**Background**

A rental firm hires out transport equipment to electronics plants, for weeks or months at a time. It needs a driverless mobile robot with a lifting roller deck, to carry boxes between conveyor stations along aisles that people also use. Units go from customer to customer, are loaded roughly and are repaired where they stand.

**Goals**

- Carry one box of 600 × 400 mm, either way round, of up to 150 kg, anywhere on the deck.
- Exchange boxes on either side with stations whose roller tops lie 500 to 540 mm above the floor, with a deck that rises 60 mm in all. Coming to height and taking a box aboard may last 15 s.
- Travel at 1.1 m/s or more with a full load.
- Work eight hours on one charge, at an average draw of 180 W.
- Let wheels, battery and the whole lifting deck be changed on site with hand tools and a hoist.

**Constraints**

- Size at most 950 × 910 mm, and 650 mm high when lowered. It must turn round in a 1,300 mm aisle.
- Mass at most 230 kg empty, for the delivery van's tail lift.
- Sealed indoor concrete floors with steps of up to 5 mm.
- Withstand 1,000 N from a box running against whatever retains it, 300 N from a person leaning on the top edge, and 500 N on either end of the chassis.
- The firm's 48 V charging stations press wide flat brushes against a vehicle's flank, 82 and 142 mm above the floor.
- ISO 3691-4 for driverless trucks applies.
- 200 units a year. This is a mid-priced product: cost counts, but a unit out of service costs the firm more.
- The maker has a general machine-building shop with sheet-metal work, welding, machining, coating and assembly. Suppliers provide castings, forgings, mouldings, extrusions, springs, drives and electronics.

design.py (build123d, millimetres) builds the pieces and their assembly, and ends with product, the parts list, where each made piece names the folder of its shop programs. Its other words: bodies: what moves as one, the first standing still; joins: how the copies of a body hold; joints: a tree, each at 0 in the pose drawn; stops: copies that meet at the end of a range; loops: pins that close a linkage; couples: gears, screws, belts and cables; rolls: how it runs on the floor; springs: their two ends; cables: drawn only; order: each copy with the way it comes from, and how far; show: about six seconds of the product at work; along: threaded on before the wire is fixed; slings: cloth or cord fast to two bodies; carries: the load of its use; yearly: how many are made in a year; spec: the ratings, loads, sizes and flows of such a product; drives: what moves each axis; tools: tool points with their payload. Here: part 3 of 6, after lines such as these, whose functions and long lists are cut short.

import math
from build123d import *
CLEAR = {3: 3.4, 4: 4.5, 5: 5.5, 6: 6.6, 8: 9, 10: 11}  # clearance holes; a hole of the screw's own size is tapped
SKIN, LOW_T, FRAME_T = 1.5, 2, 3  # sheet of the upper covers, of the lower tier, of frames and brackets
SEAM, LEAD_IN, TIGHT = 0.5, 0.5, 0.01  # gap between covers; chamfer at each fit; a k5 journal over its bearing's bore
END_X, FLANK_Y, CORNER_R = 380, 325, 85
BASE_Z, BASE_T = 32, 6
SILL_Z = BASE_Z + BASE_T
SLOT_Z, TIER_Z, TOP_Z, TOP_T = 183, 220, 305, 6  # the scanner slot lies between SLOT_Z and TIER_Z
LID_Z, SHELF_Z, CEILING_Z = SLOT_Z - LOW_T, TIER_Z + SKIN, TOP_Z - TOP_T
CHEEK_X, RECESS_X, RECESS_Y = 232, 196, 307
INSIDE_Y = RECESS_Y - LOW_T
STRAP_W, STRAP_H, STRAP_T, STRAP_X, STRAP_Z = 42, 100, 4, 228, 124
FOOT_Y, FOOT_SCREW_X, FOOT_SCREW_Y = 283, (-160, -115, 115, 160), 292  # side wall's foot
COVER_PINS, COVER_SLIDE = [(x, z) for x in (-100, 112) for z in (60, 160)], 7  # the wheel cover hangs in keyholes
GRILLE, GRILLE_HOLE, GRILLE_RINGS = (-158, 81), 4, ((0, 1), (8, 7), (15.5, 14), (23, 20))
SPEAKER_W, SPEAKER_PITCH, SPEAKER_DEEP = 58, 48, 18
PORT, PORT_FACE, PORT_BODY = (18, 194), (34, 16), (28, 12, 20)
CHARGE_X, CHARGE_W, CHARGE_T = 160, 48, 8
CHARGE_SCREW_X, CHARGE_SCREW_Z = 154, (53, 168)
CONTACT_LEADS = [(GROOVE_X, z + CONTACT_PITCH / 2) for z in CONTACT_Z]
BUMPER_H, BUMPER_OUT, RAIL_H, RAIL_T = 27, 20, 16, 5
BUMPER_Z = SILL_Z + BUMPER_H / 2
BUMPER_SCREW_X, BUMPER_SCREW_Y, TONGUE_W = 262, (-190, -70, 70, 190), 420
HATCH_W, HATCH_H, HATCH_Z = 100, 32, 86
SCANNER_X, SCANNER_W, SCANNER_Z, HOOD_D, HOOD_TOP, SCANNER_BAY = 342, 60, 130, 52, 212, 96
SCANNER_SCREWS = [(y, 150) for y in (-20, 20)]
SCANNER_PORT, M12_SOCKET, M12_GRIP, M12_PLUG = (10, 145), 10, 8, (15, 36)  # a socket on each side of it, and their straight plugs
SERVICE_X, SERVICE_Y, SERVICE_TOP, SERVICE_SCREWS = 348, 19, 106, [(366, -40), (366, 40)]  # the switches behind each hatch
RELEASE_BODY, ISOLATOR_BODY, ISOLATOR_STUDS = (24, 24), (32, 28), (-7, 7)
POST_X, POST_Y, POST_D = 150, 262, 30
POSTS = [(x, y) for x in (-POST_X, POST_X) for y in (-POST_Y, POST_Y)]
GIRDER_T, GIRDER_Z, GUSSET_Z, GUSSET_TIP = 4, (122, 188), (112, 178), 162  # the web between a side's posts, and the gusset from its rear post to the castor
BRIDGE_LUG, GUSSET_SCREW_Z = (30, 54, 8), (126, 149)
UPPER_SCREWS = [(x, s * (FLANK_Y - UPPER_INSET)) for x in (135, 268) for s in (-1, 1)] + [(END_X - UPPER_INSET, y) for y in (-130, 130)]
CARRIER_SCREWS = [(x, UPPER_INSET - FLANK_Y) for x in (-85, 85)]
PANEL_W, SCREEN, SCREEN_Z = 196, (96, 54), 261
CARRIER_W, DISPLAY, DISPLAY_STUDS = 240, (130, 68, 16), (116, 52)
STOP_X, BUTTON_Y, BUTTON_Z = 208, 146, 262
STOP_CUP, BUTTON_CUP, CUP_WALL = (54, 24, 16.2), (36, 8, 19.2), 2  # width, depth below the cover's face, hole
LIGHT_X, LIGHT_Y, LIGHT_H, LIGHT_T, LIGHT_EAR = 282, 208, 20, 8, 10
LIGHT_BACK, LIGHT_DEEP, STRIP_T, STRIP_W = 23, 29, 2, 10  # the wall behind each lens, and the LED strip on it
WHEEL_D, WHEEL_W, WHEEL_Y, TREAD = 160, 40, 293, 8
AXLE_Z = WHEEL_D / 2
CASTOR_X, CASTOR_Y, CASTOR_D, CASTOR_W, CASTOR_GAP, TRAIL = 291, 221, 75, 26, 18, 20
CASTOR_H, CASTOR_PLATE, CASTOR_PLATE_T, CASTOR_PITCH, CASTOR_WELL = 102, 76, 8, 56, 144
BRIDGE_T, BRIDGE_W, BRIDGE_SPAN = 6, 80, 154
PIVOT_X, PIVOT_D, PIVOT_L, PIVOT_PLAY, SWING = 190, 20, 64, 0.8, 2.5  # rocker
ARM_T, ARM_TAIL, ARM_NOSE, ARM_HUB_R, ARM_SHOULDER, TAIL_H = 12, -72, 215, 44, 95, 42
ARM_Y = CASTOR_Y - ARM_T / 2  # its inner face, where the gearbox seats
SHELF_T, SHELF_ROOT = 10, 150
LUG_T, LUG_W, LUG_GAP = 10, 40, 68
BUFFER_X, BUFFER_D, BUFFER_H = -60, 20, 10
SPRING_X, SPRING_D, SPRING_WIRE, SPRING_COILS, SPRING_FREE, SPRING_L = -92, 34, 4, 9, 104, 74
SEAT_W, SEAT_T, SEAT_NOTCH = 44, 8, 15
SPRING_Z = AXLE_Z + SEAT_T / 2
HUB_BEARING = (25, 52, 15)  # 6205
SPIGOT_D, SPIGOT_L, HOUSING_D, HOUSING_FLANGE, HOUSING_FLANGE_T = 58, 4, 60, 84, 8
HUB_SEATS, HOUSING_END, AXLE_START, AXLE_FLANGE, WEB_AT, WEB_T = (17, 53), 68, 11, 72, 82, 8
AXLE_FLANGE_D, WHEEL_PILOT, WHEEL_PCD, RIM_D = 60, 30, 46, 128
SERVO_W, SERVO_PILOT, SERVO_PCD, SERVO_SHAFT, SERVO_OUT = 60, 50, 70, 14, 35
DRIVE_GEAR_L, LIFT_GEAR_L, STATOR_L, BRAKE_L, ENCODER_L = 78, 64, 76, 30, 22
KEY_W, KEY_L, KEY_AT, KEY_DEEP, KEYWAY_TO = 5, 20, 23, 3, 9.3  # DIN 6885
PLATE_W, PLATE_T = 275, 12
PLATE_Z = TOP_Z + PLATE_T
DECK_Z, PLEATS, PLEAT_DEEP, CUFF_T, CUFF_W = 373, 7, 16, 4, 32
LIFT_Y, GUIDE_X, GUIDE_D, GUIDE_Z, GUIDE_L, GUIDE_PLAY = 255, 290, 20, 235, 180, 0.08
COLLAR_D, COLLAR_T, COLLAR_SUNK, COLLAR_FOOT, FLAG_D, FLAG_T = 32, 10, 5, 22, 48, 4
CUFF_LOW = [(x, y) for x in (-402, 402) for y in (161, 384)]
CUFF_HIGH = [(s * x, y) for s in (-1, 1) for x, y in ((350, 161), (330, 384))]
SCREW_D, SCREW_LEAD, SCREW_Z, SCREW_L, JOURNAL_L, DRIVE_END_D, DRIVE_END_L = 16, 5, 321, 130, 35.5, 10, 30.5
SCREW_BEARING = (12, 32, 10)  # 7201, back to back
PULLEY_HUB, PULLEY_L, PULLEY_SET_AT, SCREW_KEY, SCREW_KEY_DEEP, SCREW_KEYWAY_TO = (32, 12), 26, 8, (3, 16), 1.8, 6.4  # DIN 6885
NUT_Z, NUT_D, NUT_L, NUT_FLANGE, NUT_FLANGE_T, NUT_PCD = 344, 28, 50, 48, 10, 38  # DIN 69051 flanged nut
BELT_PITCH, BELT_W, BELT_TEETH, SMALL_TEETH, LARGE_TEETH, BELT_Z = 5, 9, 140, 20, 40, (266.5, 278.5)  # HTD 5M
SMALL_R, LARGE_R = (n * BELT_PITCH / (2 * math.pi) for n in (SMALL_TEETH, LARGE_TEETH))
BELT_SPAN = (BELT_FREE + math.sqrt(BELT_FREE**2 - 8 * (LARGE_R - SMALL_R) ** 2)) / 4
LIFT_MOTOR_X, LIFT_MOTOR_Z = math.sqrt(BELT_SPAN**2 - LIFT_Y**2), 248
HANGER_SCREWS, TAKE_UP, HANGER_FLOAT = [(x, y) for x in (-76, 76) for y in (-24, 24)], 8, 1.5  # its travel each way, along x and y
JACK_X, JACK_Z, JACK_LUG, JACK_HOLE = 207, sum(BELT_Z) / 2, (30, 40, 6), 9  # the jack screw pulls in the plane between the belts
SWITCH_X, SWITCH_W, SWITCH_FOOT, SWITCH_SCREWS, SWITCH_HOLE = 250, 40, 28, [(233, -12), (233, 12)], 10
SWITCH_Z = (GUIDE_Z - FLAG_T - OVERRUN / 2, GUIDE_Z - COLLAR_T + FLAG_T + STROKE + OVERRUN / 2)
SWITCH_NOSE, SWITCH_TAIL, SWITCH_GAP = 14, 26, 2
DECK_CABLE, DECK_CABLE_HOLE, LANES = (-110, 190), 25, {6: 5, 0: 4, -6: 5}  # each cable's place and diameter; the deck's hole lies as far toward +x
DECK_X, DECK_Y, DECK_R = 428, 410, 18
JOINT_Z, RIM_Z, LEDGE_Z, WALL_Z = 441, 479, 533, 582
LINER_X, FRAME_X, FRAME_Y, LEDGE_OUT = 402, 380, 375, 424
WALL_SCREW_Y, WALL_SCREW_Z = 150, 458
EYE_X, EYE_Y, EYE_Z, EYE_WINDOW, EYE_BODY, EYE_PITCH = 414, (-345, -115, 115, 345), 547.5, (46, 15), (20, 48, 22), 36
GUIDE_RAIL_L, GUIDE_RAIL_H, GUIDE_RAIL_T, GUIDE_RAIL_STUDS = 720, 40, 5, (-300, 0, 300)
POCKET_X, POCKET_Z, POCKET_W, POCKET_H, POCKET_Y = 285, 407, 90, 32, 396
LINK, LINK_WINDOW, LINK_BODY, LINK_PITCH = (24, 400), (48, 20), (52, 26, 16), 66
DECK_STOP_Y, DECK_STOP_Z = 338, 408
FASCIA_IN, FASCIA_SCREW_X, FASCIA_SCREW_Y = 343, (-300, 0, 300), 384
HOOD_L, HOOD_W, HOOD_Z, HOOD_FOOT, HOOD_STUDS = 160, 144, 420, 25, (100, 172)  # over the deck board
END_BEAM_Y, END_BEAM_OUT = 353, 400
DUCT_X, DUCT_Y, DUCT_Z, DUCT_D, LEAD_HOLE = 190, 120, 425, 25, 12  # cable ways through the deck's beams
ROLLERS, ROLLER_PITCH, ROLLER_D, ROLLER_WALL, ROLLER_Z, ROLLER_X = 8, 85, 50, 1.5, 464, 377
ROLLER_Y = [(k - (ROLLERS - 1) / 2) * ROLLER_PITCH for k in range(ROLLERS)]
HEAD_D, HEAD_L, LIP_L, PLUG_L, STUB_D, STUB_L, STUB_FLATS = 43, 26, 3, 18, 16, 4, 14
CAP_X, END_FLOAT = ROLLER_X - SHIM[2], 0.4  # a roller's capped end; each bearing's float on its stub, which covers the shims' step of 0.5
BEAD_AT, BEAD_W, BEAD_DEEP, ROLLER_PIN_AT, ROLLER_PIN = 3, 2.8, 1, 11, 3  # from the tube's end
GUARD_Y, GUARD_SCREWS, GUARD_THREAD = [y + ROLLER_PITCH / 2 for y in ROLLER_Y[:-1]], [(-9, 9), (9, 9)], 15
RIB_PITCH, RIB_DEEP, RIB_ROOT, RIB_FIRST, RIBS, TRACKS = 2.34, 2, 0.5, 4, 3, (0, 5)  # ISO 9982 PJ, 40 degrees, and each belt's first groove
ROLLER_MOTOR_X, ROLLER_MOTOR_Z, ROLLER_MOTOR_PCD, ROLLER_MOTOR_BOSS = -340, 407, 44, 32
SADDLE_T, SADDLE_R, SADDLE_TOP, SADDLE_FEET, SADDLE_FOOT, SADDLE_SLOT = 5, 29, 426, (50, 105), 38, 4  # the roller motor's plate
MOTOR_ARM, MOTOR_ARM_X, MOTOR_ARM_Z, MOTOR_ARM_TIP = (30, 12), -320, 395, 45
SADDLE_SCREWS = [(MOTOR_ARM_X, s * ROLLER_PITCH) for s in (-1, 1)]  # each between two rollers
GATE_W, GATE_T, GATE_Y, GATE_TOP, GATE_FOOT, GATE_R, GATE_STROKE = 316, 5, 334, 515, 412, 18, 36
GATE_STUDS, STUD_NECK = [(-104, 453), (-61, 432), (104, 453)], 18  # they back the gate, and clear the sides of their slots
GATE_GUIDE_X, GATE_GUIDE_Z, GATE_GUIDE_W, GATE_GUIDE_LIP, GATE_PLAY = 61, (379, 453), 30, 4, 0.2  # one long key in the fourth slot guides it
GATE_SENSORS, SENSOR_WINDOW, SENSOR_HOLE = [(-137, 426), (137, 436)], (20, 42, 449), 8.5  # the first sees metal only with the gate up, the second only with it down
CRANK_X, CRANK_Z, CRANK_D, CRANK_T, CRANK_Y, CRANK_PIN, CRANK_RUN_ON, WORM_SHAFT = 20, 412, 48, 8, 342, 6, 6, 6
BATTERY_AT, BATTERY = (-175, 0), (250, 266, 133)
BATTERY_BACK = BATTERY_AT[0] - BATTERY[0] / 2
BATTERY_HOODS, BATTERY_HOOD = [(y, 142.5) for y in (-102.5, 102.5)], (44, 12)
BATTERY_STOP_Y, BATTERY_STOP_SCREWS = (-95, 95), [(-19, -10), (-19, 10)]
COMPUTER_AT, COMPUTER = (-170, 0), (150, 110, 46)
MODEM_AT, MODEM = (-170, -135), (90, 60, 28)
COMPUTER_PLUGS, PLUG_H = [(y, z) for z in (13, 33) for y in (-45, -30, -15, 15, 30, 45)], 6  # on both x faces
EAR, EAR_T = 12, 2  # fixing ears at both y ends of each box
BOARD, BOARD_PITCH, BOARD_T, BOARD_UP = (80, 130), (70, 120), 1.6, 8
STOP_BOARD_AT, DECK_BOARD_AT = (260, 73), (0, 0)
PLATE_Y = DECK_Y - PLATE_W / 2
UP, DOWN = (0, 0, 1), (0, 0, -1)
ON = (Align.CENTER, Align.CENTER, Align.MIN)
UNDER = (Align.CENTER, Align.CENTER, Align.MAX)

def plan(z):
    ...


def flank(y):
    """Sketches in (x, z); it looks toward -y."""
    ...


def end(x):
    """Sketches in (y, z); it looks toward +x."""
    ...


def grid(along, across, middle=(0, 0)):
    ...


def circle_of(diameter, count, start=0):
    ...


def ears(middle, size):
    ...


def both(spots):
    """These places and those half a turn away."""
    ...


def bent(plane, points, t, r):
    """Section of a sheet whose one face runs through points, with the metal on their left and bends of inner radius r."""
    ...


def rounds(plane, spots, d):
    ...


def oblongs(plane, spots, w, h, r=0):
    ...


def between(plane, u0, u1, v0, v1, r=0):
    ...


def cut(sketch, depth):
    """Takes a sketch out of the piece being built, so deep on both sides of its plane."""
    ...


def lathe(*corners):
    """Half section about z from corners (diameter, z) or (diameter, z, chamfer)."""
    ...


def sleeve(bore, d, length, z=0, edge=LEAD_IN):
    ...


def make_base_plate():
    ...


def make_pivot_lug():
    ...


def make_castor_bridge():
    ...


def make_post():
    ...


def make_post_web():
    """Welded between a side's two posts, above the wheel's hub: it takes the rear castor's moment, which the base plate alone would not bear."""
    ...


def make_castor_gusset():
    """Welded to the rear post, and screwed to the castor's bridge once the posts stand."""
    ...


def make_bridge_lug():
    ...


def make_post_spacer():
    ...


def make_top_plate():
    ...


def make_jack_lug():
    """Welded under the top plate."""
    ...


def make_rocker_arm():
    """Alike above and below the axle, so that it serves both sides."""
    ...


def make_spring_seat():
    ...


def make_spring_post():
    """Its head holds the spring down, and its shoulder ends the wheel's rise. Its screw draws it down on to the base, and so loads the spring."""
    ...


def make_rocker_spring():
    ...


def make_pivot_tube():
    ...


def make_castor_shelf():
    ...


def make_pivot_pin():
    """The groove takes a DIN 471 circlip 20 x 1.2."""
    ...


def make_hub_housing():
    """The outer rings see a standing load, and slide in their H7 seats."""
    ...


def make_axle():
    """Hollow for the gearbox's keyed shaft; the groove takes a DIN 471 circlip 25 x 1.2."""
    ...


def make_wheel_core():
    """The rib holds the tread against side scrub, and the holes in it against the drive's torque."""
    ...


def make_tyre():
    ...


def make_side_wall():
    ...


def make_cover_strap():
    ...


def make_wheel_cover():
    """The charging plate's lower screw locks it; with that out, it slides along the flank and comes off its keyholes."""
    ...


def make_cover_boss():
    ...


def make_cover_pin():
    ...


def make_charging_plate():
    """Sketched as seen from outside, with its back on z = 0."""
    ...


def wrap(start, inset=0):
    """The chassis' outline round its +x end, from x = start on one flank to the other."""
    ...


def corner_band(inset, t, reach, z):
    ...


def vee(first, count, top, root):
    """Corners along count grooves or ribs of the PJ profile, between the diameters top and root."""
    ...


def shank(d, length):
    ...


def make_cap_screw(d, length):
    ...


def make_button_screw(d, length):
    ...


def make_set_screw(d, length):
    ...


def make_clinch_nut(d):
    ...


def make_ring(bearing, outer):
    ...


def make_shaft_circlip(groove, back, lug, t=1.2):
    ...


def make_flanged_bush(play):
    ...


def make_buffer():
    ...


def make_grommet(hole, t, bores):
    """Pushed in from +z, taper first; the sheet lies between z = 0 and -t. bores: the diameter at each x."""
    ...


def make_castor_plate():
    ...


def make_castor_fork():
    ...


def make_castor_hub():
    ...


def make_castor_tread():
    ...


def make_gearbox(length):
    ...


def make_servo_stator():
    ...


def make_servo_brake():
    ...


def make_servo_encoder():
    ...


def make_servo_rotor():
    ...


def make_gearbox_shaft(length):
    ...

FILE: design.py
def make_ball_screw():
    """Its pulley is keyed, and lies between the journal's shoulder and a DIN 471 circlip 10 x 1."""
    d, tip, groove = SCREW_BEARING[0], -JOURNAL_L - DRIVE_END_L, -JOURNAL_L - PULLEY_L
    with BuildPart() as screw:
        revolve(lathe((0, tip), (DRIVE_END_D, tip, LEAD_IN), (DRIVE_END_D, groove - 1.1), (9.6, groove - 1.1), (9.6, groove), (DRIVE_END_D, groove), (DRIVE_END_D, -JOURNAL_L),
                      (d, -JOURNAL_L, 0.3), (d, 0), (SCREW_D, 0), (SCREW_D, SCREW_L, 0.8), (0, SCREW_L)), Axis.Z)
        with BuildSketch(end(DRIVE_END_D / 2)):
            with Locations((0, groove + PULLEY_L / 2)):
                SlotOverall(*SCREW_KEY[::-1], rotation=90)
        extrude(amount=-SCREW_KEY_DEEP, mode=Mode.SUBTRACT)
    return screw.part


def make_ball_nut():
    with BuildPart() as nut:
        Cylinder(NUT_FLANGE / 2, NUT_FLANGE_T, align=UNDER)
        Box(NUT_FLANGE, NUT_FLANGE - 8, NUT_FLANGE_T, align=UNDER, mode=Mode.INTERSECT)
        revolve(sleeve(SCREW_D, NUT_D, NUT_L - 2, 2 - NUT_FLANGE_T, 0.8), Axis.Z)
        cut(rounds(plan(0), circle_of(NUT_PCD, 4, 45) + circle_of(NUT_PCD, 2), CLEAR[5]), NUT_FLANGE_T)
        Hole(SCREW_D / 2 + 0.2)
    return nut.part


def make_timing_pulley(teeth, bore, hub, hub_l, face, set_at, key_w, keyway_to):
    """Its set screw enters from +x."""
    tip = teeth * BELT_PITCH / (2 * math.pi) - 0.57
    with BuildPart() as pulley:
        with BuildSketch(plan(hub_l + 1.5)):
            Circle(tip)
            with PolarLocations(tip, teeth):
                SlotOverall(4.4, 3.2, mode=Mode.SUBTRACT)
        extrude(amount=face)
        for z in (hub_l, hub_l + 1.5 + face):
            extrude(rounds(plan(z), [(0, 0)], 2 * tip + 6), amount=1.5)
        Cylinder(hub / 2, hub_l, align=ON)
        Hole(bore / 2 + 0.01)
        extrude(rounds(end(0), [(0, set_at)], 4), amount=hub, mode=Mode.SUBTRACT)
        cut(between(plan(0), keyway_to, 0, -key_w / 2, key_w / 2), 2 * (hub_l + face))
    return pulley.part


BELT_LEAN = math.asin((SMALL_R - LARGE_R) / BELT_SPAN)
BELT_RUN = BELT_SPAN * math.cos(BELT_LEAN)
BELT_HEADING = math.atan2(LIFT_Y, -LIFT_MOTOR_X)
BELT_PHASE = (SMALL_R * (math.pi / 2 - BELT_LEAN + BELT_HEADING)) % BELT_PITCH  # a tooth lies in the small pulley's groove at +x
LARGE_TURN = math.degrees(BELT_HEADING + math.pi / 2 - BELT_LEAN - (BELT_PHASE - BELT_RUN) / LARGE_R) % (360 / LARGE_TEETH)


def on_belt(s, h):
    """The point s along the pitch line, clockwise from the top of the small pulley, and h outside it."""
    a, wrapped = BELT_LEAN, LARGE_R * (math.pi - 2 * BELT_LEAN)
    s %= BELT_TEETH * BELT_PITCH
    if s < BELT_RUN:
        return (SMALL_R + h) * math.sin(a) + s * math.cos(a), (SMALL_R + h) * math.cos(a) - s * math.sin(a)
    if s < BELT_RUN + wrapped:
        t = math.pi / 2 - a - (s - BELT_RUN) / LARGE_R
        return BELT_SPAN + (LARGE_R + h) * math.cos(t), (LARGE_R + h) * math.sin(t)
    s -= BELT_RUN + wrapped
    if s < BELT_RUN:
        return BELT_SPAN + (LARGE_R + h) * math.sin(a) - s * math.cos(a), -(LARGE_R + h) * math.cos(a) - s * math.sin(a)
    t = a - math.pi / 2 - (s - BELT_RUN) / SMALL_R
    return (SMALL_R + h) * math.cos(t), (SMALL_R + h) * math.sin(t)


def make_lift_belt():
    tooth, back = [(-1.7, -0.6), (-0.8, -2.4), (0.8, -2.4), (1.7, -0.6)], 1.2
    (x1, y1), (x2, y2) = on_belt(0, back), on_belt(BELT_RUN, back)
    with BuildPart() as belt:
        with BuildSketch():
            with BuildLine():
                Line((x1, y1), (x2, y2))
                ThreePointArc((x2, y2), (BELT_SPAN + LARGE_R + back, 0), (x2, -y2))
                Line((x2, -y2), (x1, -y1))
                ThreePointArc((x1, -y1), (-SMALL_R - back, 0), (x1, y1))
            make_face()
            Polygon(*[on_belt(BELT_PHASE + k * BELT_PITCH + u, h) for k in range(BELT_TEETH) for u, h in tooth][::-1], align=None, mode=Mode.SUBTRACT)
        extrude(amount=BELT_W / 2, both=True)
    return belt.part


def make_ribbed_belt(span):
    """Round two roller heads span apart along x, in their first grooves."""
    low, high, land = RIB_FIRST - RIB_PITCH / 2, RIB_FIRST + (RIBS - 0.5) * RIB_PITCH, HEAD_D + 0.2
    section = lathe((land, low), (HEAD_D + 3, low), (HEAD_D + 3, high), (land, high), *vee(0, RIBS, land, HEAD_D - 2 * RIB_DEEP + 0.6)[::-1])
    with BuildPart() as belt:
        revolve(Rot(0, 0, 90) * section, Axis.Z, 180)
        for turn in (90, -90):
            extrude(Rot(0, 0, turn) * section, amount=span, dir=(1, 0, 0))
        revolve(Location((span, 0, 0), (0, 0, -90)) * section, Axis((span, 0, 0), UP), 180)
    return belt.part


def make_cuff():
    with BuildPart() as cuff:
        extrude(oblongs(plan(0), [(0, PLATE_Y)], 2 * DECK_X - 4, PLATE_W - 4, DECK_R - 2), amount=CUFF_T)
        cut(oblongs(plan(0), [(0, PLATE_Y)], 2 * (DECK_X - CUFF_W), PLATE_W - 2 * CUFF_W, 4), CUFF_T)
        cut(rounds(plan(0), CUFF_LOW + CUFF_HIGH, 4), CUFF_T)
    return cuff.part


def make_bellows():
    low, step = PLATE_Z + CUFF_T, (DECK_Z - PLATE_Z - 2 * CUFF_T) / (2 * PLEATS)

    def folds(wall):
        insets = [wall - 1 + PLEAT_DEEP * (k % 2) for k in range(2 * PLEATS + 1)]
        return [oblongs(plan(low + k * step), [(0, PLATE_Y)], 2 * (DECK_X - inset), PLATE_W - 2 * inset) for k, inset in enumerate(insets)]
    with BuildPart() as bellows:
        loft(folds(0), ruled=True)
        loft(folds(5), ruled=True, mode=Mode.SUBTRACT)
    return bellows.part


def make_bumper_rail():
    with BuildPart() as rail:
        extrude(bent(plan(BUMPER_Z), wrap(CHEEK_X + 4, -RAIL_T), RAIL_T, CORNER_R), amount=RAIL_H / 2, both=True)
        cut(rounds(flank(0), [(BUMPER_SCREW_X, BUMPER_Z)], 4), FLANK_Y + RAIL_T)
        cut(rounds(end(END_X), [(y, BUMPER_Z) for y in BUMPER_SCREW_Y], 4), RAIL_T)
    return rail.part


def make_bumper():
    start = CHEEK_X + SEAM
    with BuildPart() as bumper:
        with BuildLine(plan(BUMPER_Z)) as path:
            FilletPolyline(*wrap(start), radius=CORNER_R)
        with BuildSketch(end(start)) as section:
            with Locations((-FLANK_Y, BUMPER_Z)):
                Rectangle(BUMPER_OUT, BUMPER_H, align=(Align.MAX, Align.CENTER))
            fillet(section.vertices().group_by(Axis.X)[0], 12)
        sweep(path=path.line)
        extrude(bent(plan(BUMPER_Z), wrap(CHEEK_X + 4, -RAIL_T), RAIL_T, CORNER_R), amount=RAIL_H / 2, both=True, mode=Mode.SUBTRACT)
    return bumper.part


def scanner_socket(s):
    """The end face of the socket on that side of a scanner."""
    return Plane((SCANNER_PORT[0], s * (SCANNER_W / 2 + M12_SOCKET), SCANNER_PORT[1]), (1, 0, 0), (0, s, 0))


def make_scanner():
    with BuildPart() as scanner:
        extrude(oblongs(plan(SCANNER_Z), [(0, 0)], SCANNER_W, SCANNER_W, 5), amount=SLOT_Z - SCANNER_Z - 3)
        revolve(lathe((0, SCANNER_Z), (HOOD_D + 2, SCANNER_Z), (HOOD_D + 2, SLOT_Z), (HOOD_D - 6, HOOD_TOP, 2), (0, HOOD_TOP)), Axis.Z)
        cut(rounds(end(-SCANNER_W / 2), SCANNER_SCREWS, 4), 8)
        extrude(rounds(scanner_socket(1), [(0, 0)], 12), amount=-M12_SOCKET)  # M12 A, 8 pins: supply, both outputs, four field inputs
        extrude(rounds(scanner_socket(-1), [(0, 0)], 16), amount=-M12_SOCKET)  # M12 D: Ethernet
        cut(rounds(scanner_socket(-1), [(0, 0)], 12), M12_GRIP + 1)
    return scanner.part


def plug_hood():
    d, length = M12_PLUG
    return [(d, length - 12), (d - 6, length), (0, length)]


def make_scanner_plug():
    with BuildPart() as plug:
        revolve(lathe((0, 1), (12, 1), (12, -M12_GRIP), (M12_PLUG[0], -M12_GRIP, LEAD_IN), *plug_hood()), Axis.Z)
    return plug.part


def make_network_plug():
    with BuildPart() as plug:
        revolve(lathe(*shank(12, M12_GRIP), (M12_PLUG[0], 0), *plug_hood()), Axis.Z)
    return plug.part


def make_stop_body():
    with BuildPart() as body:
        revolve(lathe((0, -30), (15, -30), (15, -12), (16, -12), (16, 0), (20, 0), (20, 5, 1), (13.4, 5), (13.4, 0), (0, 0)), Axis.Z)
    return body.part


def make_stop_head():
    with BuildPart() as head:
        extrude(rounds(plan(13), [(0, 0)], 30), amount=14)
        fillet(head.edges().group_by(Axis.Z)[-1], 6)
        extrude(rounds(plan(4), [(0, 0)], 13.2), amount=10)
    return head.part


def make_button_body():
    with BuildPart() as body:
        revolve(lathe((0, -28), (17, -28), (17, -16), (19, -16), (19, 0), (22, 0), (22, 2, 1), (14.7, 2), (14.7, -4), (0, -4)), Axis.Z)
    return body.part


def make_button_cap():
    with BuildPart() as cap:
        revolve(lathe((0, -1.5), (14.5, -1.5), (14.5, 2.5, LEAD_IN), (0, 2.5)), Axis.Z)
    return cap.part


def panel_body(d, deep):
    """It lies behind the panel at z = 0; its M19 bush stands through it."""
    return lathe((0, -deep), (d, -deep, 1), (d, 0), (19, 0), (19, 9, LEAD_IN), (0, 9))


def make_release_switch():
    with BuildPart() as switch:
        revolve(panel_body(*RELEASE_BODY), Axis.Z)
        revolve(lathe((0, 9), (15, 9), (15, 20, 1), (0, 20)), Axis.Z)
    return switch.part


def make_isolator():
    """Its toggle is thrown sideways."""
    (d, deep), throw = ISOLATOR_BODY, math.radians(15)
    with BuildPart() as switch:
        revolve(panel_body(d, deep), Axis.Z)
        extrude(rounds(plan(9), [(0, 0)], 8), amount=18, dir=(math.sin(throw), 0, math.cos(throw)))
        extrude(rounds(end(0), [(y, -deep / 2) for y in ISOLATOR_STUDS], 8), amount=-d / 2 - 4)
    return switch.part


def make_rescue_socket():
    with BuildPart() as inlet:
        revolve(panel_body(*RELEASE_BODY), Axis.Z)
        cut(rounds(plan(9), [(0, 0)], 15), 9)
        extrude(rounds(plan(0), grid(6, 6), 2.5), amount=7)
    return inlet.part


def make_antenna():
    with BuildPart() as antenna:
        revolve(lathe(*shank(12, 12), (40, 0), (38, 10, 2), (0, 10)), Axis.Z)
    return antenna.part


def make_limit_switch():
    with BuildPart() as switch:
        revolve(lathe((0, -SWITCH_TAIL), (8, -SWITCH_TAIL), (8, SWITCH_NOSE, LEAD_IN), (0, SWITCH_NOSE)), Axis.Z)
    return switch.part


def make_display():
    with BuildPart() as display:
        extrude(oblongs(plan(0), [(0, 0)], *DISPLAY[:2], 3), amount=-2)
        Box(SCREEN[0] + 4, SCREEN[1] + 4, DISPLAY[2], align=UNDER)
        Box(*SCREEN, 2 * SKIN - 0.3, align=ON)
        cut(rounds(plan(0), grid(*DISPLAY_STUDS), CLEAR[3]), 2)
    return display.part


def make_speaker():
    with BuildPart() as speaker:
        extrude(oblongs(plan(0), [(0, 0)], SPEAKER_W, SPEAKER_W, 5), amount=-2)
        revolve(lathe((0, -SPEAKER_DEEP), (32, -SPEAKER_DEEP), (32, -10), (54, -2), (0, -2)), Axis.Z)
        revolve(lathe((0, -7), (16, -7), (50, 0), (0, 0)), Axis.Z, mode=Mode.SUBTRACT)
        cut(rounds(plan(0), grid(SPEAKER_PITCH, SPEAKER_PITCH), CLEAR[3]), 2)
    return speaker.part


def make_service_port():
    wide, high, deep = PORT_BODY
    with BuildPart() as port:
        extrude(oblongs(plan(0), [(0, 0)], *PORT_FACE, 1.5), amount=2)
        Box(wide, high, deep, align=UNDER)
        with BuildSketch(flank(0)):
            for s in (-1, 1):  # snap barbs
                Polygon((s * wide / 2, -LOW_T - 0.1), (s * (wide / 2 + 0.6), -LOW_T - 0.1), (s * wide / 2, -7), align=None)
        extrude(amount=3, both=True)
        cut(oblongs(plan(2), [(0, 0)], 13, 5.6), 10)  # USB type A
        extrude(oblongs(plan(-8), [(0, 1)], 11, 1.8), amount=9)
    return port.part


def make_led_strip():
    with BuildPart() as strip:
        extrude(corner_band(LIGHT_BACK - STRIP_T, STRIP_T, -1, -STRIP_W / 2), amount=STRIP_W)
    return strip.part


def make_load_sensor():
    deep, wide, high = EYE_BODY
    with BuildPart() as sensor:
        Box(deep, wide, high, align=ON)
        cut(rounds(end(-deep / 2), [(s * 6, EYE_Z - LEDGE_Z) for s in (-1, 1)], 9), 1)
        cut(rounds(plan(0), [(0, s * EYE_PITCH / 2) for s in (-1, 1)], CLEAR[3]), high)
    return sensor.part


def make_optical_link():
    with BuildPart() as link:
        Box(*LINK_BODY, align=UNDER)
        extrude(oblongs(plan(0), [(0, 0)], LINK_PITCH + 10, 12, 3), amount=-2)
        cut(rounds(plan(0), both([(7, 0)]), 9), 1)
        cut(rounds(plan(0), both([(LINK_PITCH / 2, 0)]), CLEAR[3]), 2)
    return link.part


def make_plugs(spots, base, wide=14):
    """Keyed plugs on an insulating strip."""
    with BuildPart() as plugs:
        extrude(base, amount=1.5)
        extrude(oblongs(plan(0), spots, wide, 10, 1), amount=PLUG_H)
    return plugs.part


def make_plug_row(row):
    return make_plugs([(0, y) for y in row], between(plan(0), -8, 8, min(row) - 6, max(row) + 6, 1))


def make_box(size, plugs=(), fins=0):
    """A boxed unit with two fixing ears; its plugs, if they are part of the case, stand along y on its top."""
    wide, long, high = size
    with BuildPart() as box:
        extrude(oblongs(plan(0), [(0, 0)], wide, long, 2), amount=high)
        extrude(oblongs(plan(0), [(0, 0)], 20, long + 2 * EAR, 2), amount=EAR_T)
        cut(rounds(plan(0), ears((0, 0), size), CLEAR[4]), EAR_T)
        if plugs:
            extrude(oblongs(plan(high), [(0, y) for y in plugs], 14, 10, 1), amount=PLUG_H)
        if fins:
            cut(oblongs(end(wide / 2), [(0, (k + 1) * high / (fins + 1)) for k in range(fins)], long, 3), 5)
    return box.part


def make_computer():
    wide, long, high = COMPUTER
    with BuildPart() as computer:
        extrude(oblongs(plan(0), [(0, 0)], wide, long, 2), amount=high)
        extrude(oblongs(plan(0), [(0, 0)], 20, long + 2 * EAR, 2), amount=EAR_T)
        cut(rounds(plan(0), ears((0, 0), COMPUTER), CLEAR[4]), EAR_T)
        cut(oblongs(plan(high), [(x, 0) for x in range(-60, 61, 10)], 5, long), 5)  # cooling fins
    return computer.part


def make_battery():
    with BuildPart() as battery:
        Box(*BATTERY, align=ON)
        fillet(battery.edges(), 4)
        back = Plane((-BATTERY[0] / 2, 0, -SILL_Z - LOW_T), (0, -1, 0), (-1, 0, 0))
        extrude(oblongs(back, [(-y, z) for y, z in BATTERY_HOODS], BATTERY_HOOD[0], BATTERY_HOOD[0], 4), amount=BATTERY_HOOD[1])
        cut(oblongs(back, [(0, 95)], 100, 30, 8), 30)  # the grip, with room for the fingertips behind its upper edge
        extrude(oblongs(back.offset(-8), [(0, 110)], 100, 40, 8), amount=-22, mode=Mode.SUBTRACT)
    return battery.part


def make_roller_gearbox():
    with BuildPart() as case:
        revolve(lathe((0, -61.5), (56, -61.5, 0.4), (56, 0, 0.4), (ROLLER_MOTOR_BOSS, 0), (ROLLER_MOTOR_BOSS, 4), (12.2, 4), (12.2, -10), (0, -10)), Axis.Z)
        cut(rounds(plan(0), circle_of(ROLLER_MOTOR_PCD, 4, 45), 5), 10)
    return case.part


def make_roller_motor():
    with BuildPart() as motor:
        revolve(lathe((0, -155.5), (16, -155.5), (16, -153.5), (52, -153.5, 1.5), (52, -61.5), (0, -61.5)), Axis.Z)
        extrude(oblongs(plan(-153.5), both([(17, 0)]), 0.5, 4.7), amount=-6)  # terminals
    return motor.part


def make_roller_shaft():
    with BuildPart() as shaft:
        revolve(lathe((0, -10), (12, -10), (12, 32, 0.4), (0, 32)), Axis.Z)
        cut(between(plan(32), 5, 12, -12, 12), 25)
    return shaft.part


# Catalogue units

PARALLEL_KEY_B = 5  # width
PARALLEL_KEY_H = 5  # height
PARALLEL_KEY_L = 20  # length over the round ends
PARALLEL_KEY_CHAMFER = 0.3  # chamfer of the long edges


def make_parallel_key_key(wide=PARALLEL_KEY_B, high=PARALLEL_KEY_H, length=PARALLEL_KEY_L):
    with BuildPart() as key:
        with BuildSketch():
            SlotOverall(length, wide)
        extrude(amount=high)
        chamfer(key.faces().sort_by(Axis.Z)[0].edges() + key.faces().sort_by(Axis.Z)[-1].edges(), PARALLEL_KEY_CHAMFER)
    return key.part


SPRING_PIN_L = 10  # length
SPRING_PIN_WALL = 0.6  # wall thickness
SPRING_PIN_CHAMFER = 0.6  # length of the tapered ends
SPRING_PIN_SLOT = 0.36  # slot width, fitted

def make_spring_pin_pin():
    with BuildPart() as pin:
        with Locations((0, 0, -SPRING_PIN_L / 2)):
            Cylinder(ROLLER_PIN / 2, SPRING_PIN_L)
            chamfer(pin.edges().filter_by(GeomType.CIRCLE), SPRING_PIN_CHAMFER, 0.5 * SPRING_PIN_WALL)
            Cylinder(ROLLER_PIN / 2 - SPRING_PIN_WALL, SPRING_PIN_L, mode=Mode.SUBTRACT)
        with Locations((0, -ROLLER_PIN / 2, -SPRING_PIN_L / 2)):
            Box(SPRING_PIN_SLOT, ROLLER_PIN, SPRING_PIN_L, mode=Mode.SUBTRACT)
    return pin.part


HEXAGON_STANDOFF_MALE_M = 4  # both threads, major diameter
HEXAGON_STANDOFF_MALE_PITCH = 0.7  # thread pitch
HEXAGON_STANDOFF_MALE_L = 40  # length of the hexagon, the height that it gives
HEXAGON_STANDOFF_MALE_STUD = 8  # stud length
HEXAGON_STANDOFF_MALE_AF = 7  # width across flats
HEXAGON_STANDOFF_MALE_DEPTH = 8  # female thread depth


def make_hexagon_standoff_male_standoff():
    up, down = (Align.CENTER, Align.CENTER, Align.MIN), (Align.CENTER, Align.CENTER, Align.MAX)
    with BuildPart() as standoff:
        Cylinder(0.59 * HEXAGON_STANDOFF_MALE_AF, HEXAGON_STANDOFF_MALE_L, align=up)
        chamfer(standoff.edges().filter_by(GeomType.CIRCLE), 0.08 * HEXAGON_STANDOFF_MALE_AF)  # turned ends, which cut the hexagon's corners
        with BuildSketch():
            RegularPolygon(HEXAGON_STANDOFF_MALE_AF / 2, 6, major_radius=False, rotation=30)
        extrude(amount=HEXAGON_STANDOFF_MALE_L, mode=Mode.INTERSECT)
        with Locations((0, 0, HEXAGON_STANDOFF_MALE_L)):
            Cylinder(HEXAGON_STANDOFF_MALE_M / 2, HEXAGON_STANDOFF_MALE_DEPTH, align=down, mode=Mode.SUBTRACT)  # female thread, at its major diameter
        Cylinder(HEXAGON_STANDOFF_MALE_M / 2 - 0.65 * HEXAGON_STANDOFF_MALE_PITCH, 1.5 * HEXAGON_STANDOFF_MALE_PITCH, align=down)  # undercut
        with Locations((0, 0, -1.5 * HEXAGON_STANDOFF_MALE_PITCH)):
            Cylinder(HEXAGON_STANDOFF_MALE_M / 2, HEXAGON_STANDOFF_MALE_STUD - 1.5 * HEXAGON_STANDOFF_MALE_PITCH, align=down)  # stud
        chamfer(standoff.edges().group_by(Axis.Z)[0], 0.6 * HEXAGON_STANDOFF_MALE_PITCH)
    return standoff.part


WORM_GEAR_MOTOR_BOX_L = 46  # gearbox length
WORM_GEAR_MOTOR_BOX_W = 32  # gearbox width
WORM_GEAR_MOTOR_BOX_H = 25  # gearbox height
WORM_GEAR_MOTOR_END = 14.5  # from the shaft to the gearbox's far end
WORM_GEAR_MOTOR_MOTOR = 24.4  # motor diameter
WORM_GEAR_MOTOR_MOTOR_L = 31  # motor length
WORM_GEAR_MOTOR_SHAFT = 6  # output shaft's diameter
WORM_GEAR_MOTOR_OUT = 14  # shaft beyond the mounting face
WORM_GEAR_MOTOR_FLAT = 5.5  # shaft across its flat
WORM_GEAR_MOTOR_FLAT_L = 11  # length of the flat
WORM_GEAR_MOTOR_BACK = 0  # shaft beyond the other side (0 = one shaft end)
WORM_GEAR_MOTOR_BOSS = 10  # diameter of the bush round the shaft
WORM_GEAR_MOTOR_BOSS_H = 0.8  # height of that bush
WORM_GEAR_MOTOR_HX = 33  # fixing holes, along the gearbox
WORM_GEAR_MOTOR_HY = 18  # fixing holes, across
WORM_GEAR_MOTOR_SCREW = 3  # fixing thread, metric coarse
WORM_GEAR_MOTOR_DEEP = 5  # depth of the thread


def make_worm_gear_motor_gearbox():
    mid = WORM_GEAR_MOTOR_END - WORM_GEAR_MOTOR_BOX_L / 2
    with BuildPart() as gearbox:
        with Locations((mid, 0, -WORM_GEAR_MOTOR_BOX_H / 2)):
            Box(WORM_GEAR_MOTOR_BOX_L, WORM_GEAR_MOTOR_BOX_W, WORM_GEAR_MOTOR_BOX_H)
        fillet(gearbox.edges().filter_by(Axis.Z), 3)
        with BuildSketch(Plane.XY.offset(-2)):
            with Locations((mid, 0)):
                RectangleRounded(WORM_GEAR_MOTOR_BOX_L, WORM_GEAR_MOTOR_BOX_W, 3)
                RectangleRounded(WORM_GEAR_MOTOR_BOX_L - 0.8, WORM_GEAR_MOTOR_BOX_W - 0.8, 2.6, mode=Mode.SUBTRACT)
        extrude(amount=-0.4, mode=Mode.SUBTRACT)  # the joint under the cover plate
        with Locations((0, 0, WORM_GEAR_MOTOR_BOSS_H / 2)):
            Cylinder(WORM_GEAR_MOTOR_BOSS / 2, WORM_GEAR_MOTOR_BOSS_H)
        with Locations((0, 0, -WORM_GEAR_MOTOR_BOX_H / 2)):
            Cylinder(WORM_GEAR_MOTOR_SHAFT / 2 + 0.05, 2 * WORM_GEAR_MOTOR_BOX_H, mode=Mode.SUBTRACT)
        with Locations(*[(mid + x * WORM_GEAR_MOTOR_HX / 2, y * WORM_GEAR_MOTOR_HY / 2, -WORM_GEAR_MOTOR_DEEP / 2) for x in (-1, 1) for y in (-1, 1)]):
            Cylinder(WORM_GEAR_MOTOR_SCREW / 2, WORM_GEAR_MOTOR_DEEP, mode=Mode.SUBTRACT)
    return gearbox.part


def make_worm_gear_motor_motor():
    back = WORM_GEAR_MOTOR_END - WORM_GEAR_MOTOR_BOX_L - WORM_GEAR_MOTOR_MOTOR_L
    with BuildPart() as motor:
        with Locations(Location((back + WORM_GEAR_MOTOR_MOTOR_L / 2, 0, -WORM_GEAR_MOTOR_BOX_H / 2), (0, 90, 0))):
            Cylinder(WORM_GEAR_MOTOR_MOTOR / 2, WORM_GEAR_MOTOR_MOTOR_L)
        fillet(motor.faces().sort_by(Axis.X)[0].edges(), 1.5)
        with Locations(Location((back - 1.2, 0, -WORM_GEAR_MOTOR_BOX_H / 2), (0, 90, 0))):
            Cylinder(WORM_GEAR_MOTOR_MOTOR * 0.2, 2.4)  # the rear bearing
    return motor.part


def make_worm_gear_motor_tags():
    back = WORM_GEAR_MOTOR_END - WORM_GEAR_MOTOR_BOX_L - WORM_GEAR_MOTOR_MOTOR_L
    with BuildPart() as tags:
        with Locations((back - 4, WORM_GEAR_MOTOR_MOTOR * 0.33, -WORM_GEAR_MOTOR_BOX_H / 2), (back - 4, -WORM_GEAR_MOTOR_MOTOR * 0.33, -WORM_GEAR_MOTOR_BOX_H / 2)):
            Box(8, 0.5, 2.8)
            Cylinder(0.6, 3, rotation=(90, 0, 0), mode=Mode.SUBTRACT)
    return tags.part


def make_worm_gear_motor_shaft():
    with BuildPart() as shaft:
        with Locations((0, 0, (WORM_GEAR_MOTOR_OUT - WORM_GEAR_MOTOR_BOX_H - WORM_GEAR_MOTOR_BACK) / 2)):
            Cylinder(WORM_GEAR_MOTOR_SHAFT / 2, WORM_GEAR_MOTOR_OUT + WORM_GEAR_MOTOR_BOX_H + WORM_GEAR_MOTOR_BACK)
        chamfer(shaft.edges().filter_by(GeomType.CIRCLE), 0.4)
        with Locations((WORM_GEAR_MOTOR_FLAT, 0, WORM_GEAR_MOTOR_OUT - WORM_GEAR_MOTOR_FLAT_L / 2)):
            Box(WORM_GEAR_MOTOR_SHAFT, WORM_GEAR_MOTOR_SHAFT, WORM_GEAR_MOTOR_FLAT_L, mode=Mode.SUBTRACT)
        if WORM_GEAR_MOTOR_BACK:
            with Locations((WORM_GEAR_MOTOR_FLAT, 0, WORM_GEAR_MOTOR_FLAT_L / 2 - WORM_GEAR_MOTOR_BOX_H - WORM_GEAR_MOTOR_BACK)):
                Box(WORM_GEAR_MOTOR_SHAFT, WORM_GEAR_MOTOR_SHAFT, WORM_GEAR_MOTOR_FLAT_L, mode=Mode.SUBTRACT)
    return shaft.part

# Places

def at(origin, z_dir=UP, x_dir=None):
    return Plane(origin, x_dir or ((0, 1, 0) if z_dir[0] else (1, 0, 0)), z_dir).location


def on(plane, spots, out=0):
    """Places on a plane, looking the way that it looks."""
    return [plane.location * Pos(u, v, out) for u, v in spots]


def behind(plane, spots, out=0):
    """Places on a plane, looking the other way."""
    return [place * Rot(180, 0, 0) for place in on(plane, spots, out)]


def each(outer, inner):
    return [a * b for a in outer for b in inner]


def twice(*places):
    """These places, then the same half a turn about the robot's middle."""
    return each([Location(), Rot(0, 0, 180)], places)


HERE, SIDES = Location(), (-1, 1)
HUBS = [at((0, s * ARM_Y, AXLE_Z), (0, s, 0)) for s in SIDES]
WHEELS = each(HUBS, [Pos(0, 0, WHEEL_Y - ARM_Y)])
PIVOTS = [at((PIVOT_X, s * CASTOR_Y, AXLE_Z), (0, s, 0)) for s in SIDES]
PINS = each(PIVOTS, [Rot(180, 0, 0)])
SPRINGS = [Pos(SPRING_X, s * CASTOR_Y, 0) for s in SIDES]
LUGS = [place for s in SIDES for k in SIDES for place in on(flank(s * CASTOR_Y + k * (LUG_GAP + LUG_T) / 2 + LUG_T / 2), [(PIVOT_X, AXLE_Z)])]
CASTORS = [Pos(x, s * CASTOR_Y, 0) for x in (CASTOR_X, -CASTOR_X) for s in SIDES]
CASTOR_AXLES = each(CASTORS, on(flank(0), [(TRAIL, CASTOR_D / 2)]))
DRIVE_CASES = [at((0, s * ARM_Y, AXLE_Z), (0, s, 0), UP) for s in SIDES]
DRIVE_MOTORS = each(DRIVE_CASES, [Pos(0, 0, -DRIVE_GEAR_L)])
LIFT_CASE = at((LIFT_MOTOR_X, 0, LIFT_MOTOR_Z), UP, (0, -1, 0))
LIFT_MOTOR = LIFT_CASE * Pos(0, 0, -LIFT_GEAR_L)
LIFT_SHAFT = at((LIFT_MOTOR_X, 0, LIFT_MOTOR_Z), UP, (-1, 0, 0))
MOTOR_PULLEY = Pos(LIFT_MOTOR_X, 0, BELT_Z[0] - 13.5)
LIFTS = [Pos(0, s * LIFT_Y, 0) for s in SIDES]
SCREWS = [place * Rot(0, 0, s * LARGE_TURN) for place, s in zip(LIFTS, SIDES)]
PULLEY_Z = SCREW_Z - JOURNAL_L - PULLEY_L
SCREW_PULLEYS = [SCREWS[0] * at((0, 0, PULLEY_Z + PULLEY_L), DOWN), SCREWS[1] * Pos(0, 0, PULLEY_Z)]  # one with its hub up, for the lower belt
LIFT_BELTS = [at((LIFT_MOTOR_X, 0, z), (0, 0, s), (-LIFT_MOTOR_X, s * LIFT_Y, 0)) for z, s in zip(BELT_Z, SIDES)]
GUIDES = each(LIFTS, [Pos(s * GUIDE_X, 0, 0) for s in SIDES])
PLATES = [Rot(0, 0, 180), HERE]
STOPS = twice(*on(flank(-FLANK_Y), [(STOP_X, BUTTON_Z)])) + twice(*on(end(DECK_X), [(DECK_STOP_Y, DECK_STOP_Z)]))
STOP_SEATS = each(STOPS, [Pos(0, 0, -STOP_CUP[1])])
BUTTON_CUPS = twice(*on(end(END_X), [(s * BUTTON_Y, BUTTON_Z) for s in SIDES]))
BUTTONS = each(BUTTON_CUPS, [Pos(0, 0, -BUTTON_CUP[1])]) + behind(flank(FLANK_Y), [(0, SCREEN_Z)])
BUTTON_NUTS = [place * Pos(0, 0, -t - 3) for place, t in zip(BUTTONS, 4 * [CUP_WALL] + [SKIN])]
LIGHTS = twice(*[at((0, 0, CEILING_Z - SEAM - LIGHT_H / 2), way) for way in (UP, DOWN)])
ROLLER_HEADS = [at((-ROLLER_X, y, ROLLER_Z), (1, 0, 0)) for y in ROLLER_Y]
ROLLER_CAPS = [at((CAP_X, y, ROLLER_Z), (-1, 0, 0)) for y in ROLLER_Y]
ROLLER_ENDS = [place for pair in zip(ROLLER_HEADS, ROLLER_CAPS) for place in pair]
ROLLER_HOLES = [at((s * (FRAME_X + FRAME_T), y, ROLLER_Z), (s, 0, 0)) for y in ROLLER_Y for s in SIDES]  # at head and cap in turn
ROLLER_DRIVE = at((ROLLER_MOTOR_X, 0, ROLLER_MOTOR_Z), (-1, 0, 0), UP)
ROLLER_PULLEY = at((-ROLLER_X, 0, ROLLER_MOTOR_Z), (1, 0, 0), UP)
MOTOR_SPAN = math.hypot(ROLLER_PITCH / 2, ROLLER_Z - ROLLER_MOTOR_Z)
LINKED = [(0, 0), (1, 1), (2, 0), (4, 1), (5, 0), (6, 1)]  # roller, and the track of the belt to the next one
ROLLER_BELTS = [ROLLER_HEADS[k] * Pos(0, 0, TRACKS[track] * RIB_PITCH) for k, track in LINKED]
MOTOR_BELTS = [at((track * RIB_PITCH - ROLLER_X, 0, ROLLER_MOTOR_Z), (1, 0, 0), (0, s * ROLLER_PITCH / 2, ROLLER_Z - ROLLER_MOTOR_Z)) for s, track in zip(SIDES, TRACKS[::-1])]
GUARDS = on(end(-FRAME_X), [(y, ROLLER_Z) for y in GUARD_Y])
BATTERY_STOPS = on(plan(SILL_Z), [(BATTERY_BACK, y) for y in BATTERY_STOP_Y])
FEET = [(x, -FOOT_SCREW_Y) for x in FOOT_SCREW_X]
FASCIA_SCREWS = [(x, -FASCIA_SCREW_Y) for x in FASCIA_SCREW_X]
GRIP = {lane: d - 0.2 for lane, d in LANES.items()}  # bores that squeeze the three cables at both ends of their free loop
GATE_POSTS = twice(*behind(flank(-END_BEAM_Y), GATE_STUDS))
GATE_INSIDE, GATE_OUTSIDE = flank(GATE_PLAY + GATE_GUIDE_LIP - GATE_Y), flank(-END_BEAM_Y - FRAME_T)
GATE_GUIDES = twice(at((GATE_GUIDE_X, -END_BEAM_Y, sum(GATE_GUIDE_Z) / 2), (0, 1, 0)))
GATE_EYES = twice(*behind(flank(-END_BEAM_Y), GATE_SENSORS))
WORMS = twice(at((CRANK_X, -END_BEAM_Y - FRAME_T, CRANK_Z), (0, 1, 0)))
GATES = [flank(-GATE_Y).location, Location((0, 0, -GATE_STROKE), (0, 0, 180)) * flank(-GATE_Y).location]
WORM_SHAFTS = [worm * Rot(0, 0, turn) for worm, turn in zip(WORMS, (90, -90))]
CRANKS = each(WORM_SHAFTS, behind(plan(END_BEAM_Y + FRAME_T - CRANK_Y), [(0, 0)]))
POCKETS = twice(*on(flank(-POCKET_Y), [(s * POCKET_X, POCKET_Z) for s in SIDES]))
EYES = twice(*on(plan(LEDGE_Z), [(EYE_X, y) for y in EYE_Y]))
RAIL_STUDS = twice(*on(end(FRAME_X - GUIDE_RAIL_T), [(y, LEDGE_Z - GUIDE_RAIL_H / 2) for y in GUIDE_RAIL_STUDS]))
WALL_BOSSES = twice(*on(end(FRAME_X + FRAME_T), [(s * WALL_SCREW_Y, WALL_SCREW_Z) for s in SIDES]))
PANEL_STUDS = (twice(*behind(flank(-RECESS_Y), grid(SPEAKER_PITCH, SPEAKER_PITCH, GRILLE))) + behind(flank(SKIN - FLANK_Y), grid(*DISPLAY_STUDS, (0, SCREEN_Z)))
               + twice(*behind(flank(-DECK_Y), [(LINK[0] + s * LINK_PITCH / 2, LINK[1]) for s in SIDES])))
PANEL_NUTS = [place * Pos(0, 0, t + 2) for place, t in zip(PANEL_STUDS, 8 * [LOW_T] + 8 * [SKIN])]
SHELF_STUDS = on(plan(TIER_Z), ears(COMPUTER_AT, COMPUTER) + ears(MODEM_AT, MODEM))
BOARD_POSTS = on(plan(SILL_Z), grid(*BOARD_PITCH, STOP_BOARD_AT)) + on(plan(DECK_Z), grid(*BOARD_PITCH, DECK_BOARD_AT))
SWITCH_SEATS = [turn * on(end(SWITCH_X), [(LIFT_Y, z)])[0] for turn, z in zip(twice(HERE), SWITCH_Z)]  # in the two corners that have no stop button
SWITCHES = [seat * Pos(0, 0, GUIDE_X - d / 2 - SWITCH_GAP - SWITCH_NOSE - SWITCH_X) for seat, d in zip(SWITCH_SEATS, (COLLAR_D, FLAG_D))]
HANGER_SEATS = behind(plan(CEILING_Z), [(LIFT_MOTOR_X + x, y) for x, y in HANGER_SCREWS])  # two at the rear, two in front
JACK_SEAT = on(end(JACK_X + JACK_LUG[2]), [(0, JACK_Z)])[0]
SADDLE_SEATS = on(plan(MOTOR_ARM_Z + SADDLE_T), SADDLE_SCREWS)
SCANNERS = twice(Pos(SCANNER_X, 0, 0))
TRESTLES = [Pos(0, s * POST_Y, 0) for s in SIDES]
UPPER_SEATS = twice(*on(plan(TIER_Z), UPPER_SCREWS)) + twice(*on(plan(TIER_Z), CARRIER_SCREWS))
HOOD_SEATS = on(plan(DECK_Z), grid(*HOOD_STUDS, DECK_BOARD_AT))
RELEASES = twice(*on(end(SERVICE_X), [(SERVICE_Y, HATCH_Z)]))
ISOLATOR, RESCUE = twice(*on(end(SERVICE_X), [(-SERVICE_Y, HATCH_Z)]))


def placed(piece, places):
    return [place * piece for place in places]


def raised(places, z):
    return each(places, [Pos(0, 0, z)])


if __name__ == "__main__":
    assembly = Compound(children=[
        HERE * make_base_plate(),  # Base plate-1
        *placed(make_pivot_lug(), LUGS),  # Pivot lug
        *placed(make_castor_bridge(), CASTORS[2:]),  # Castor bridge
        *placed(make_bridge_lug(), [Pos(-CASTOR_X, s * (POST_Y - (GIRDER_T + BRIDGE_LUG[2]) / 2), 0) for s in SIDES]),  # Bridge lug
        *placed(make_buffer(), on(plan(SILL_Z), [(BUFFER_X, s * CASTOR_Y) for s in SIDES])),  # Rocker buffer
        *placed(make_post(), on(plan(SILL_Z), POSTS)),  # Post
        *placed(make_post_web(), TRESTLES),  # Post web
        *placed(make_castor_gusset(), TRESTLES),  # Castor gusset
        *placed(make_cap_screw(8, 12), [at((-CASTOR_X, s * (POST_Y + GIRDER_T / 2), z), (0, s, 0)) for s in SIDES for z in GUSSET_SCREW_Z]),  # Gusset screw
        *placed(make_button_screw(10, 20), behind(plan(BASE_Z), POSTS)),  # Post screw
        *placed(make_post_spacer(), on(plan(SHELF_Z), POSTS)),  # Post spacer
        HERE * make_top_plate(),  # Top plate-1
        Pos(JACK_X, 0, 0) * make_jack_lug(),  # Jack lug-1
        *placed(make_cap_screw(10, 100), on(plan(TOP_Z), POSTS)),  # Top screw

        *placed(make_rocker_arm(), HUBS),  # Rocker arm
        *placed(make_pivot_tube(), PIVOTS),  # Pivot tube
        *placed(make_castor_shelf(), raised(CASTORS[:2], CASTOR_H)),  # Castor shelf
        *placed(make_spring_seat(), raised(SPRINGS, SPRING_Z - SEAT_T)),  # Spring seat
        *placed(make_rocker_spring(), raised(SPRINGS, SPRING_Z)),  # Rocker spring
        *placed(make_spring_post(), raised(SPRINGS, SILL_Z)),  # Spring post
        *placed(make_button_screw(8, 40), each(SPRINGS, behind(plan(BASE_Z), [(0, 0)]))),  # Spring post screw
        *placed(make_flanged_bush(0.04), each(PIVOTS, [Rot(turn, 0, 0) * Pos(0, 0, PIVOT_L / 2) for turn in (0, 180)])),  # Pivot bush
        *placed(make_pivot_pin(), raised(PINS, -LUG_GAP / 2 - LUG_T)),  # Pivot pin
        *placed(make_shaft_circlip(19, 2.6, 4), raised(PINS, LUG_GAP / 2 + LUG_T + PIVOT_PLAY + 0.05)),  # Pivot circlip
        *placed(make_set_screw(5, 10), each(LUGS, behind(flank(PIVOT_D / 2 - 0.02 + 10), [(0, LUG_T / 2)]))),  # Pivot set screw
        *placed(make_hub_housing(), HUBS),  # Hub housing
        *placed(make_ring(HUB_BEARING, True), each(HUBS, [Pos(0, 0, z) for z in HUB_SEATS])),  # Hub bearing outer
        *placed(make_ring(HUB_BEARING, False), each(HUBS, [Pos(0, 0, z) for z in HUB_SEATS])),  # Hub bearing inner
        *placed(make_axle(), HUBS),  # Axle
        *placed(make_shaft_circlip(23.9, 3, 4.4), raised(HUBS, HUB_SEATS[0] - 1.2)),  # Axle circlip
        *placed(make_cap_screw(5, 30), each(HUBS, on(plan(ARM_T + HOUSING_FLANGE_T), circle_of(SERVO_PCD, 4, 45)))),  # Hub screw
        *placed(make_wheel_core(), WHEELS),  # Wheel core
        *placed(make_tyre(), WHEELS),  # Tyre
        *placed(make_cap_screw(6, 16), each(HUBS, on(plan(WEB_AT + WEB_T), circle_of(WHEEL_PCD, 6)))),  # Wheel screw
        *placed(make_gearbox(DRIVE_GEAR_L), DRIVE_CASES),  # Drive gearbox
        *placed(make_servo_stator(), DRIVE_MOTORS),  # Drive stator
        *placed(make_servo_brake(), DRIVE_MOTORS),  # Drive brake
        *placed(make_servo_encoder(), DRIVE_MOTORS),  # Drive encoder
        *placed(make_servo_rotor(), DRIVE_MOTORS),  # Drive rotor
        *placed(make_gearbox_shaft(DRIVE_GEAR_L), HUBS),  # Drive shaft
        *placed(make_parallel_key_key(), each([*HUBS, LIFT_SHAFT], [at((SERVO_SHAFT / 2 - KEY_DEEP, 0, KEY_AT), (1, 0, 0), UP)])),  # Key
        *placed(make_castor_plate(), CASTORS),  # Castor plate
        *placed(make_castor_fork(), CASTORS),  # Castor fork
        *placed(make_castor_hub(), CASTOR_AXLES),  # Castor hub
        *placed(make_castor_tread(), each(CASTOR_AXLES, [Pos(0, 0, s * (CASTOR_GAP + CASTOR_W) / 2) for s in SIDES])),  # Castor tread
        *placed(make_cap_screw(8, 20), each(CASTORS[:2], on(plan(CASTOR_H + SHELF_T), grid(CASTOR_PITCH, CASTOR_PITCH)))),  # Castor screw
        *placed(make_cap_screw(8, 14), each(CASTORS[2:], on(plan(CASTOR_H + BRIDGE_T), grid(CASTOR_PITCH, CASTOR_PITCH)))),  # Bridge screw

        *placed(make_side_wall(), twice(HERE)),  # Side wall
        *placed(make_cover_strap(), twice(*[at((s * STRAP_X, LOW_T - FLANK_Y + STRAP_T / 2, STRAP_Z), (0, -s, 0), (s, 0, 0)) * Pos(0, 0, -STRAP_T / 2) for s in SIDES])),  # Cover strap
        *placed(make_clinch_nut(5), twice(*on(plan(SILL_Z + LOW_T), FEET))),  # Foot nut
        *placed(make_button_screw(5, 12), twice(*behind(plan(BASE_Z), FEET))),  # Foot screw
        *placed(make_speaker(), twice(*on(flank(-INSIDE_Y), [GRILLE]))),  # Speaker
        *placed(make_service_port(), twice(*on(flank(-RECESS_Y), [PORT]))),  # Service port
        *placed(make_grommet(LEAD_HOLE, LOW_T, {0: 8}), twice(*on(flank(-RECESS_Y), CONTACT_LEADS))),  # Wall grommet
        *placed(make_wheel_cover(), twice(HERE)),  # Wheel cover
        *placed(make_cover_pin(), twice(*behind(flank(LOW_T - FLANK_Y), COVER_PINS))),  # Cover pin
        *placed(make_cover_boss(), twice(*on(flank(-RECESS_Y), [(CHARGE_SCREW_X, CHARGE_SCREW_Z[0])]))),  # Cover boss
        *placed(make_cap_screw(4, 12), twice(*on(flank(-FLANK_Y), [(CHARGE_SCREW_X, CHARGE_SCREW_Z[0])], CHARGE_T - 4))),  # Wheel cover screw
        *placed(make_charging_plate(), twice(flank(-FLANK_Y).location)),  # Charging plate
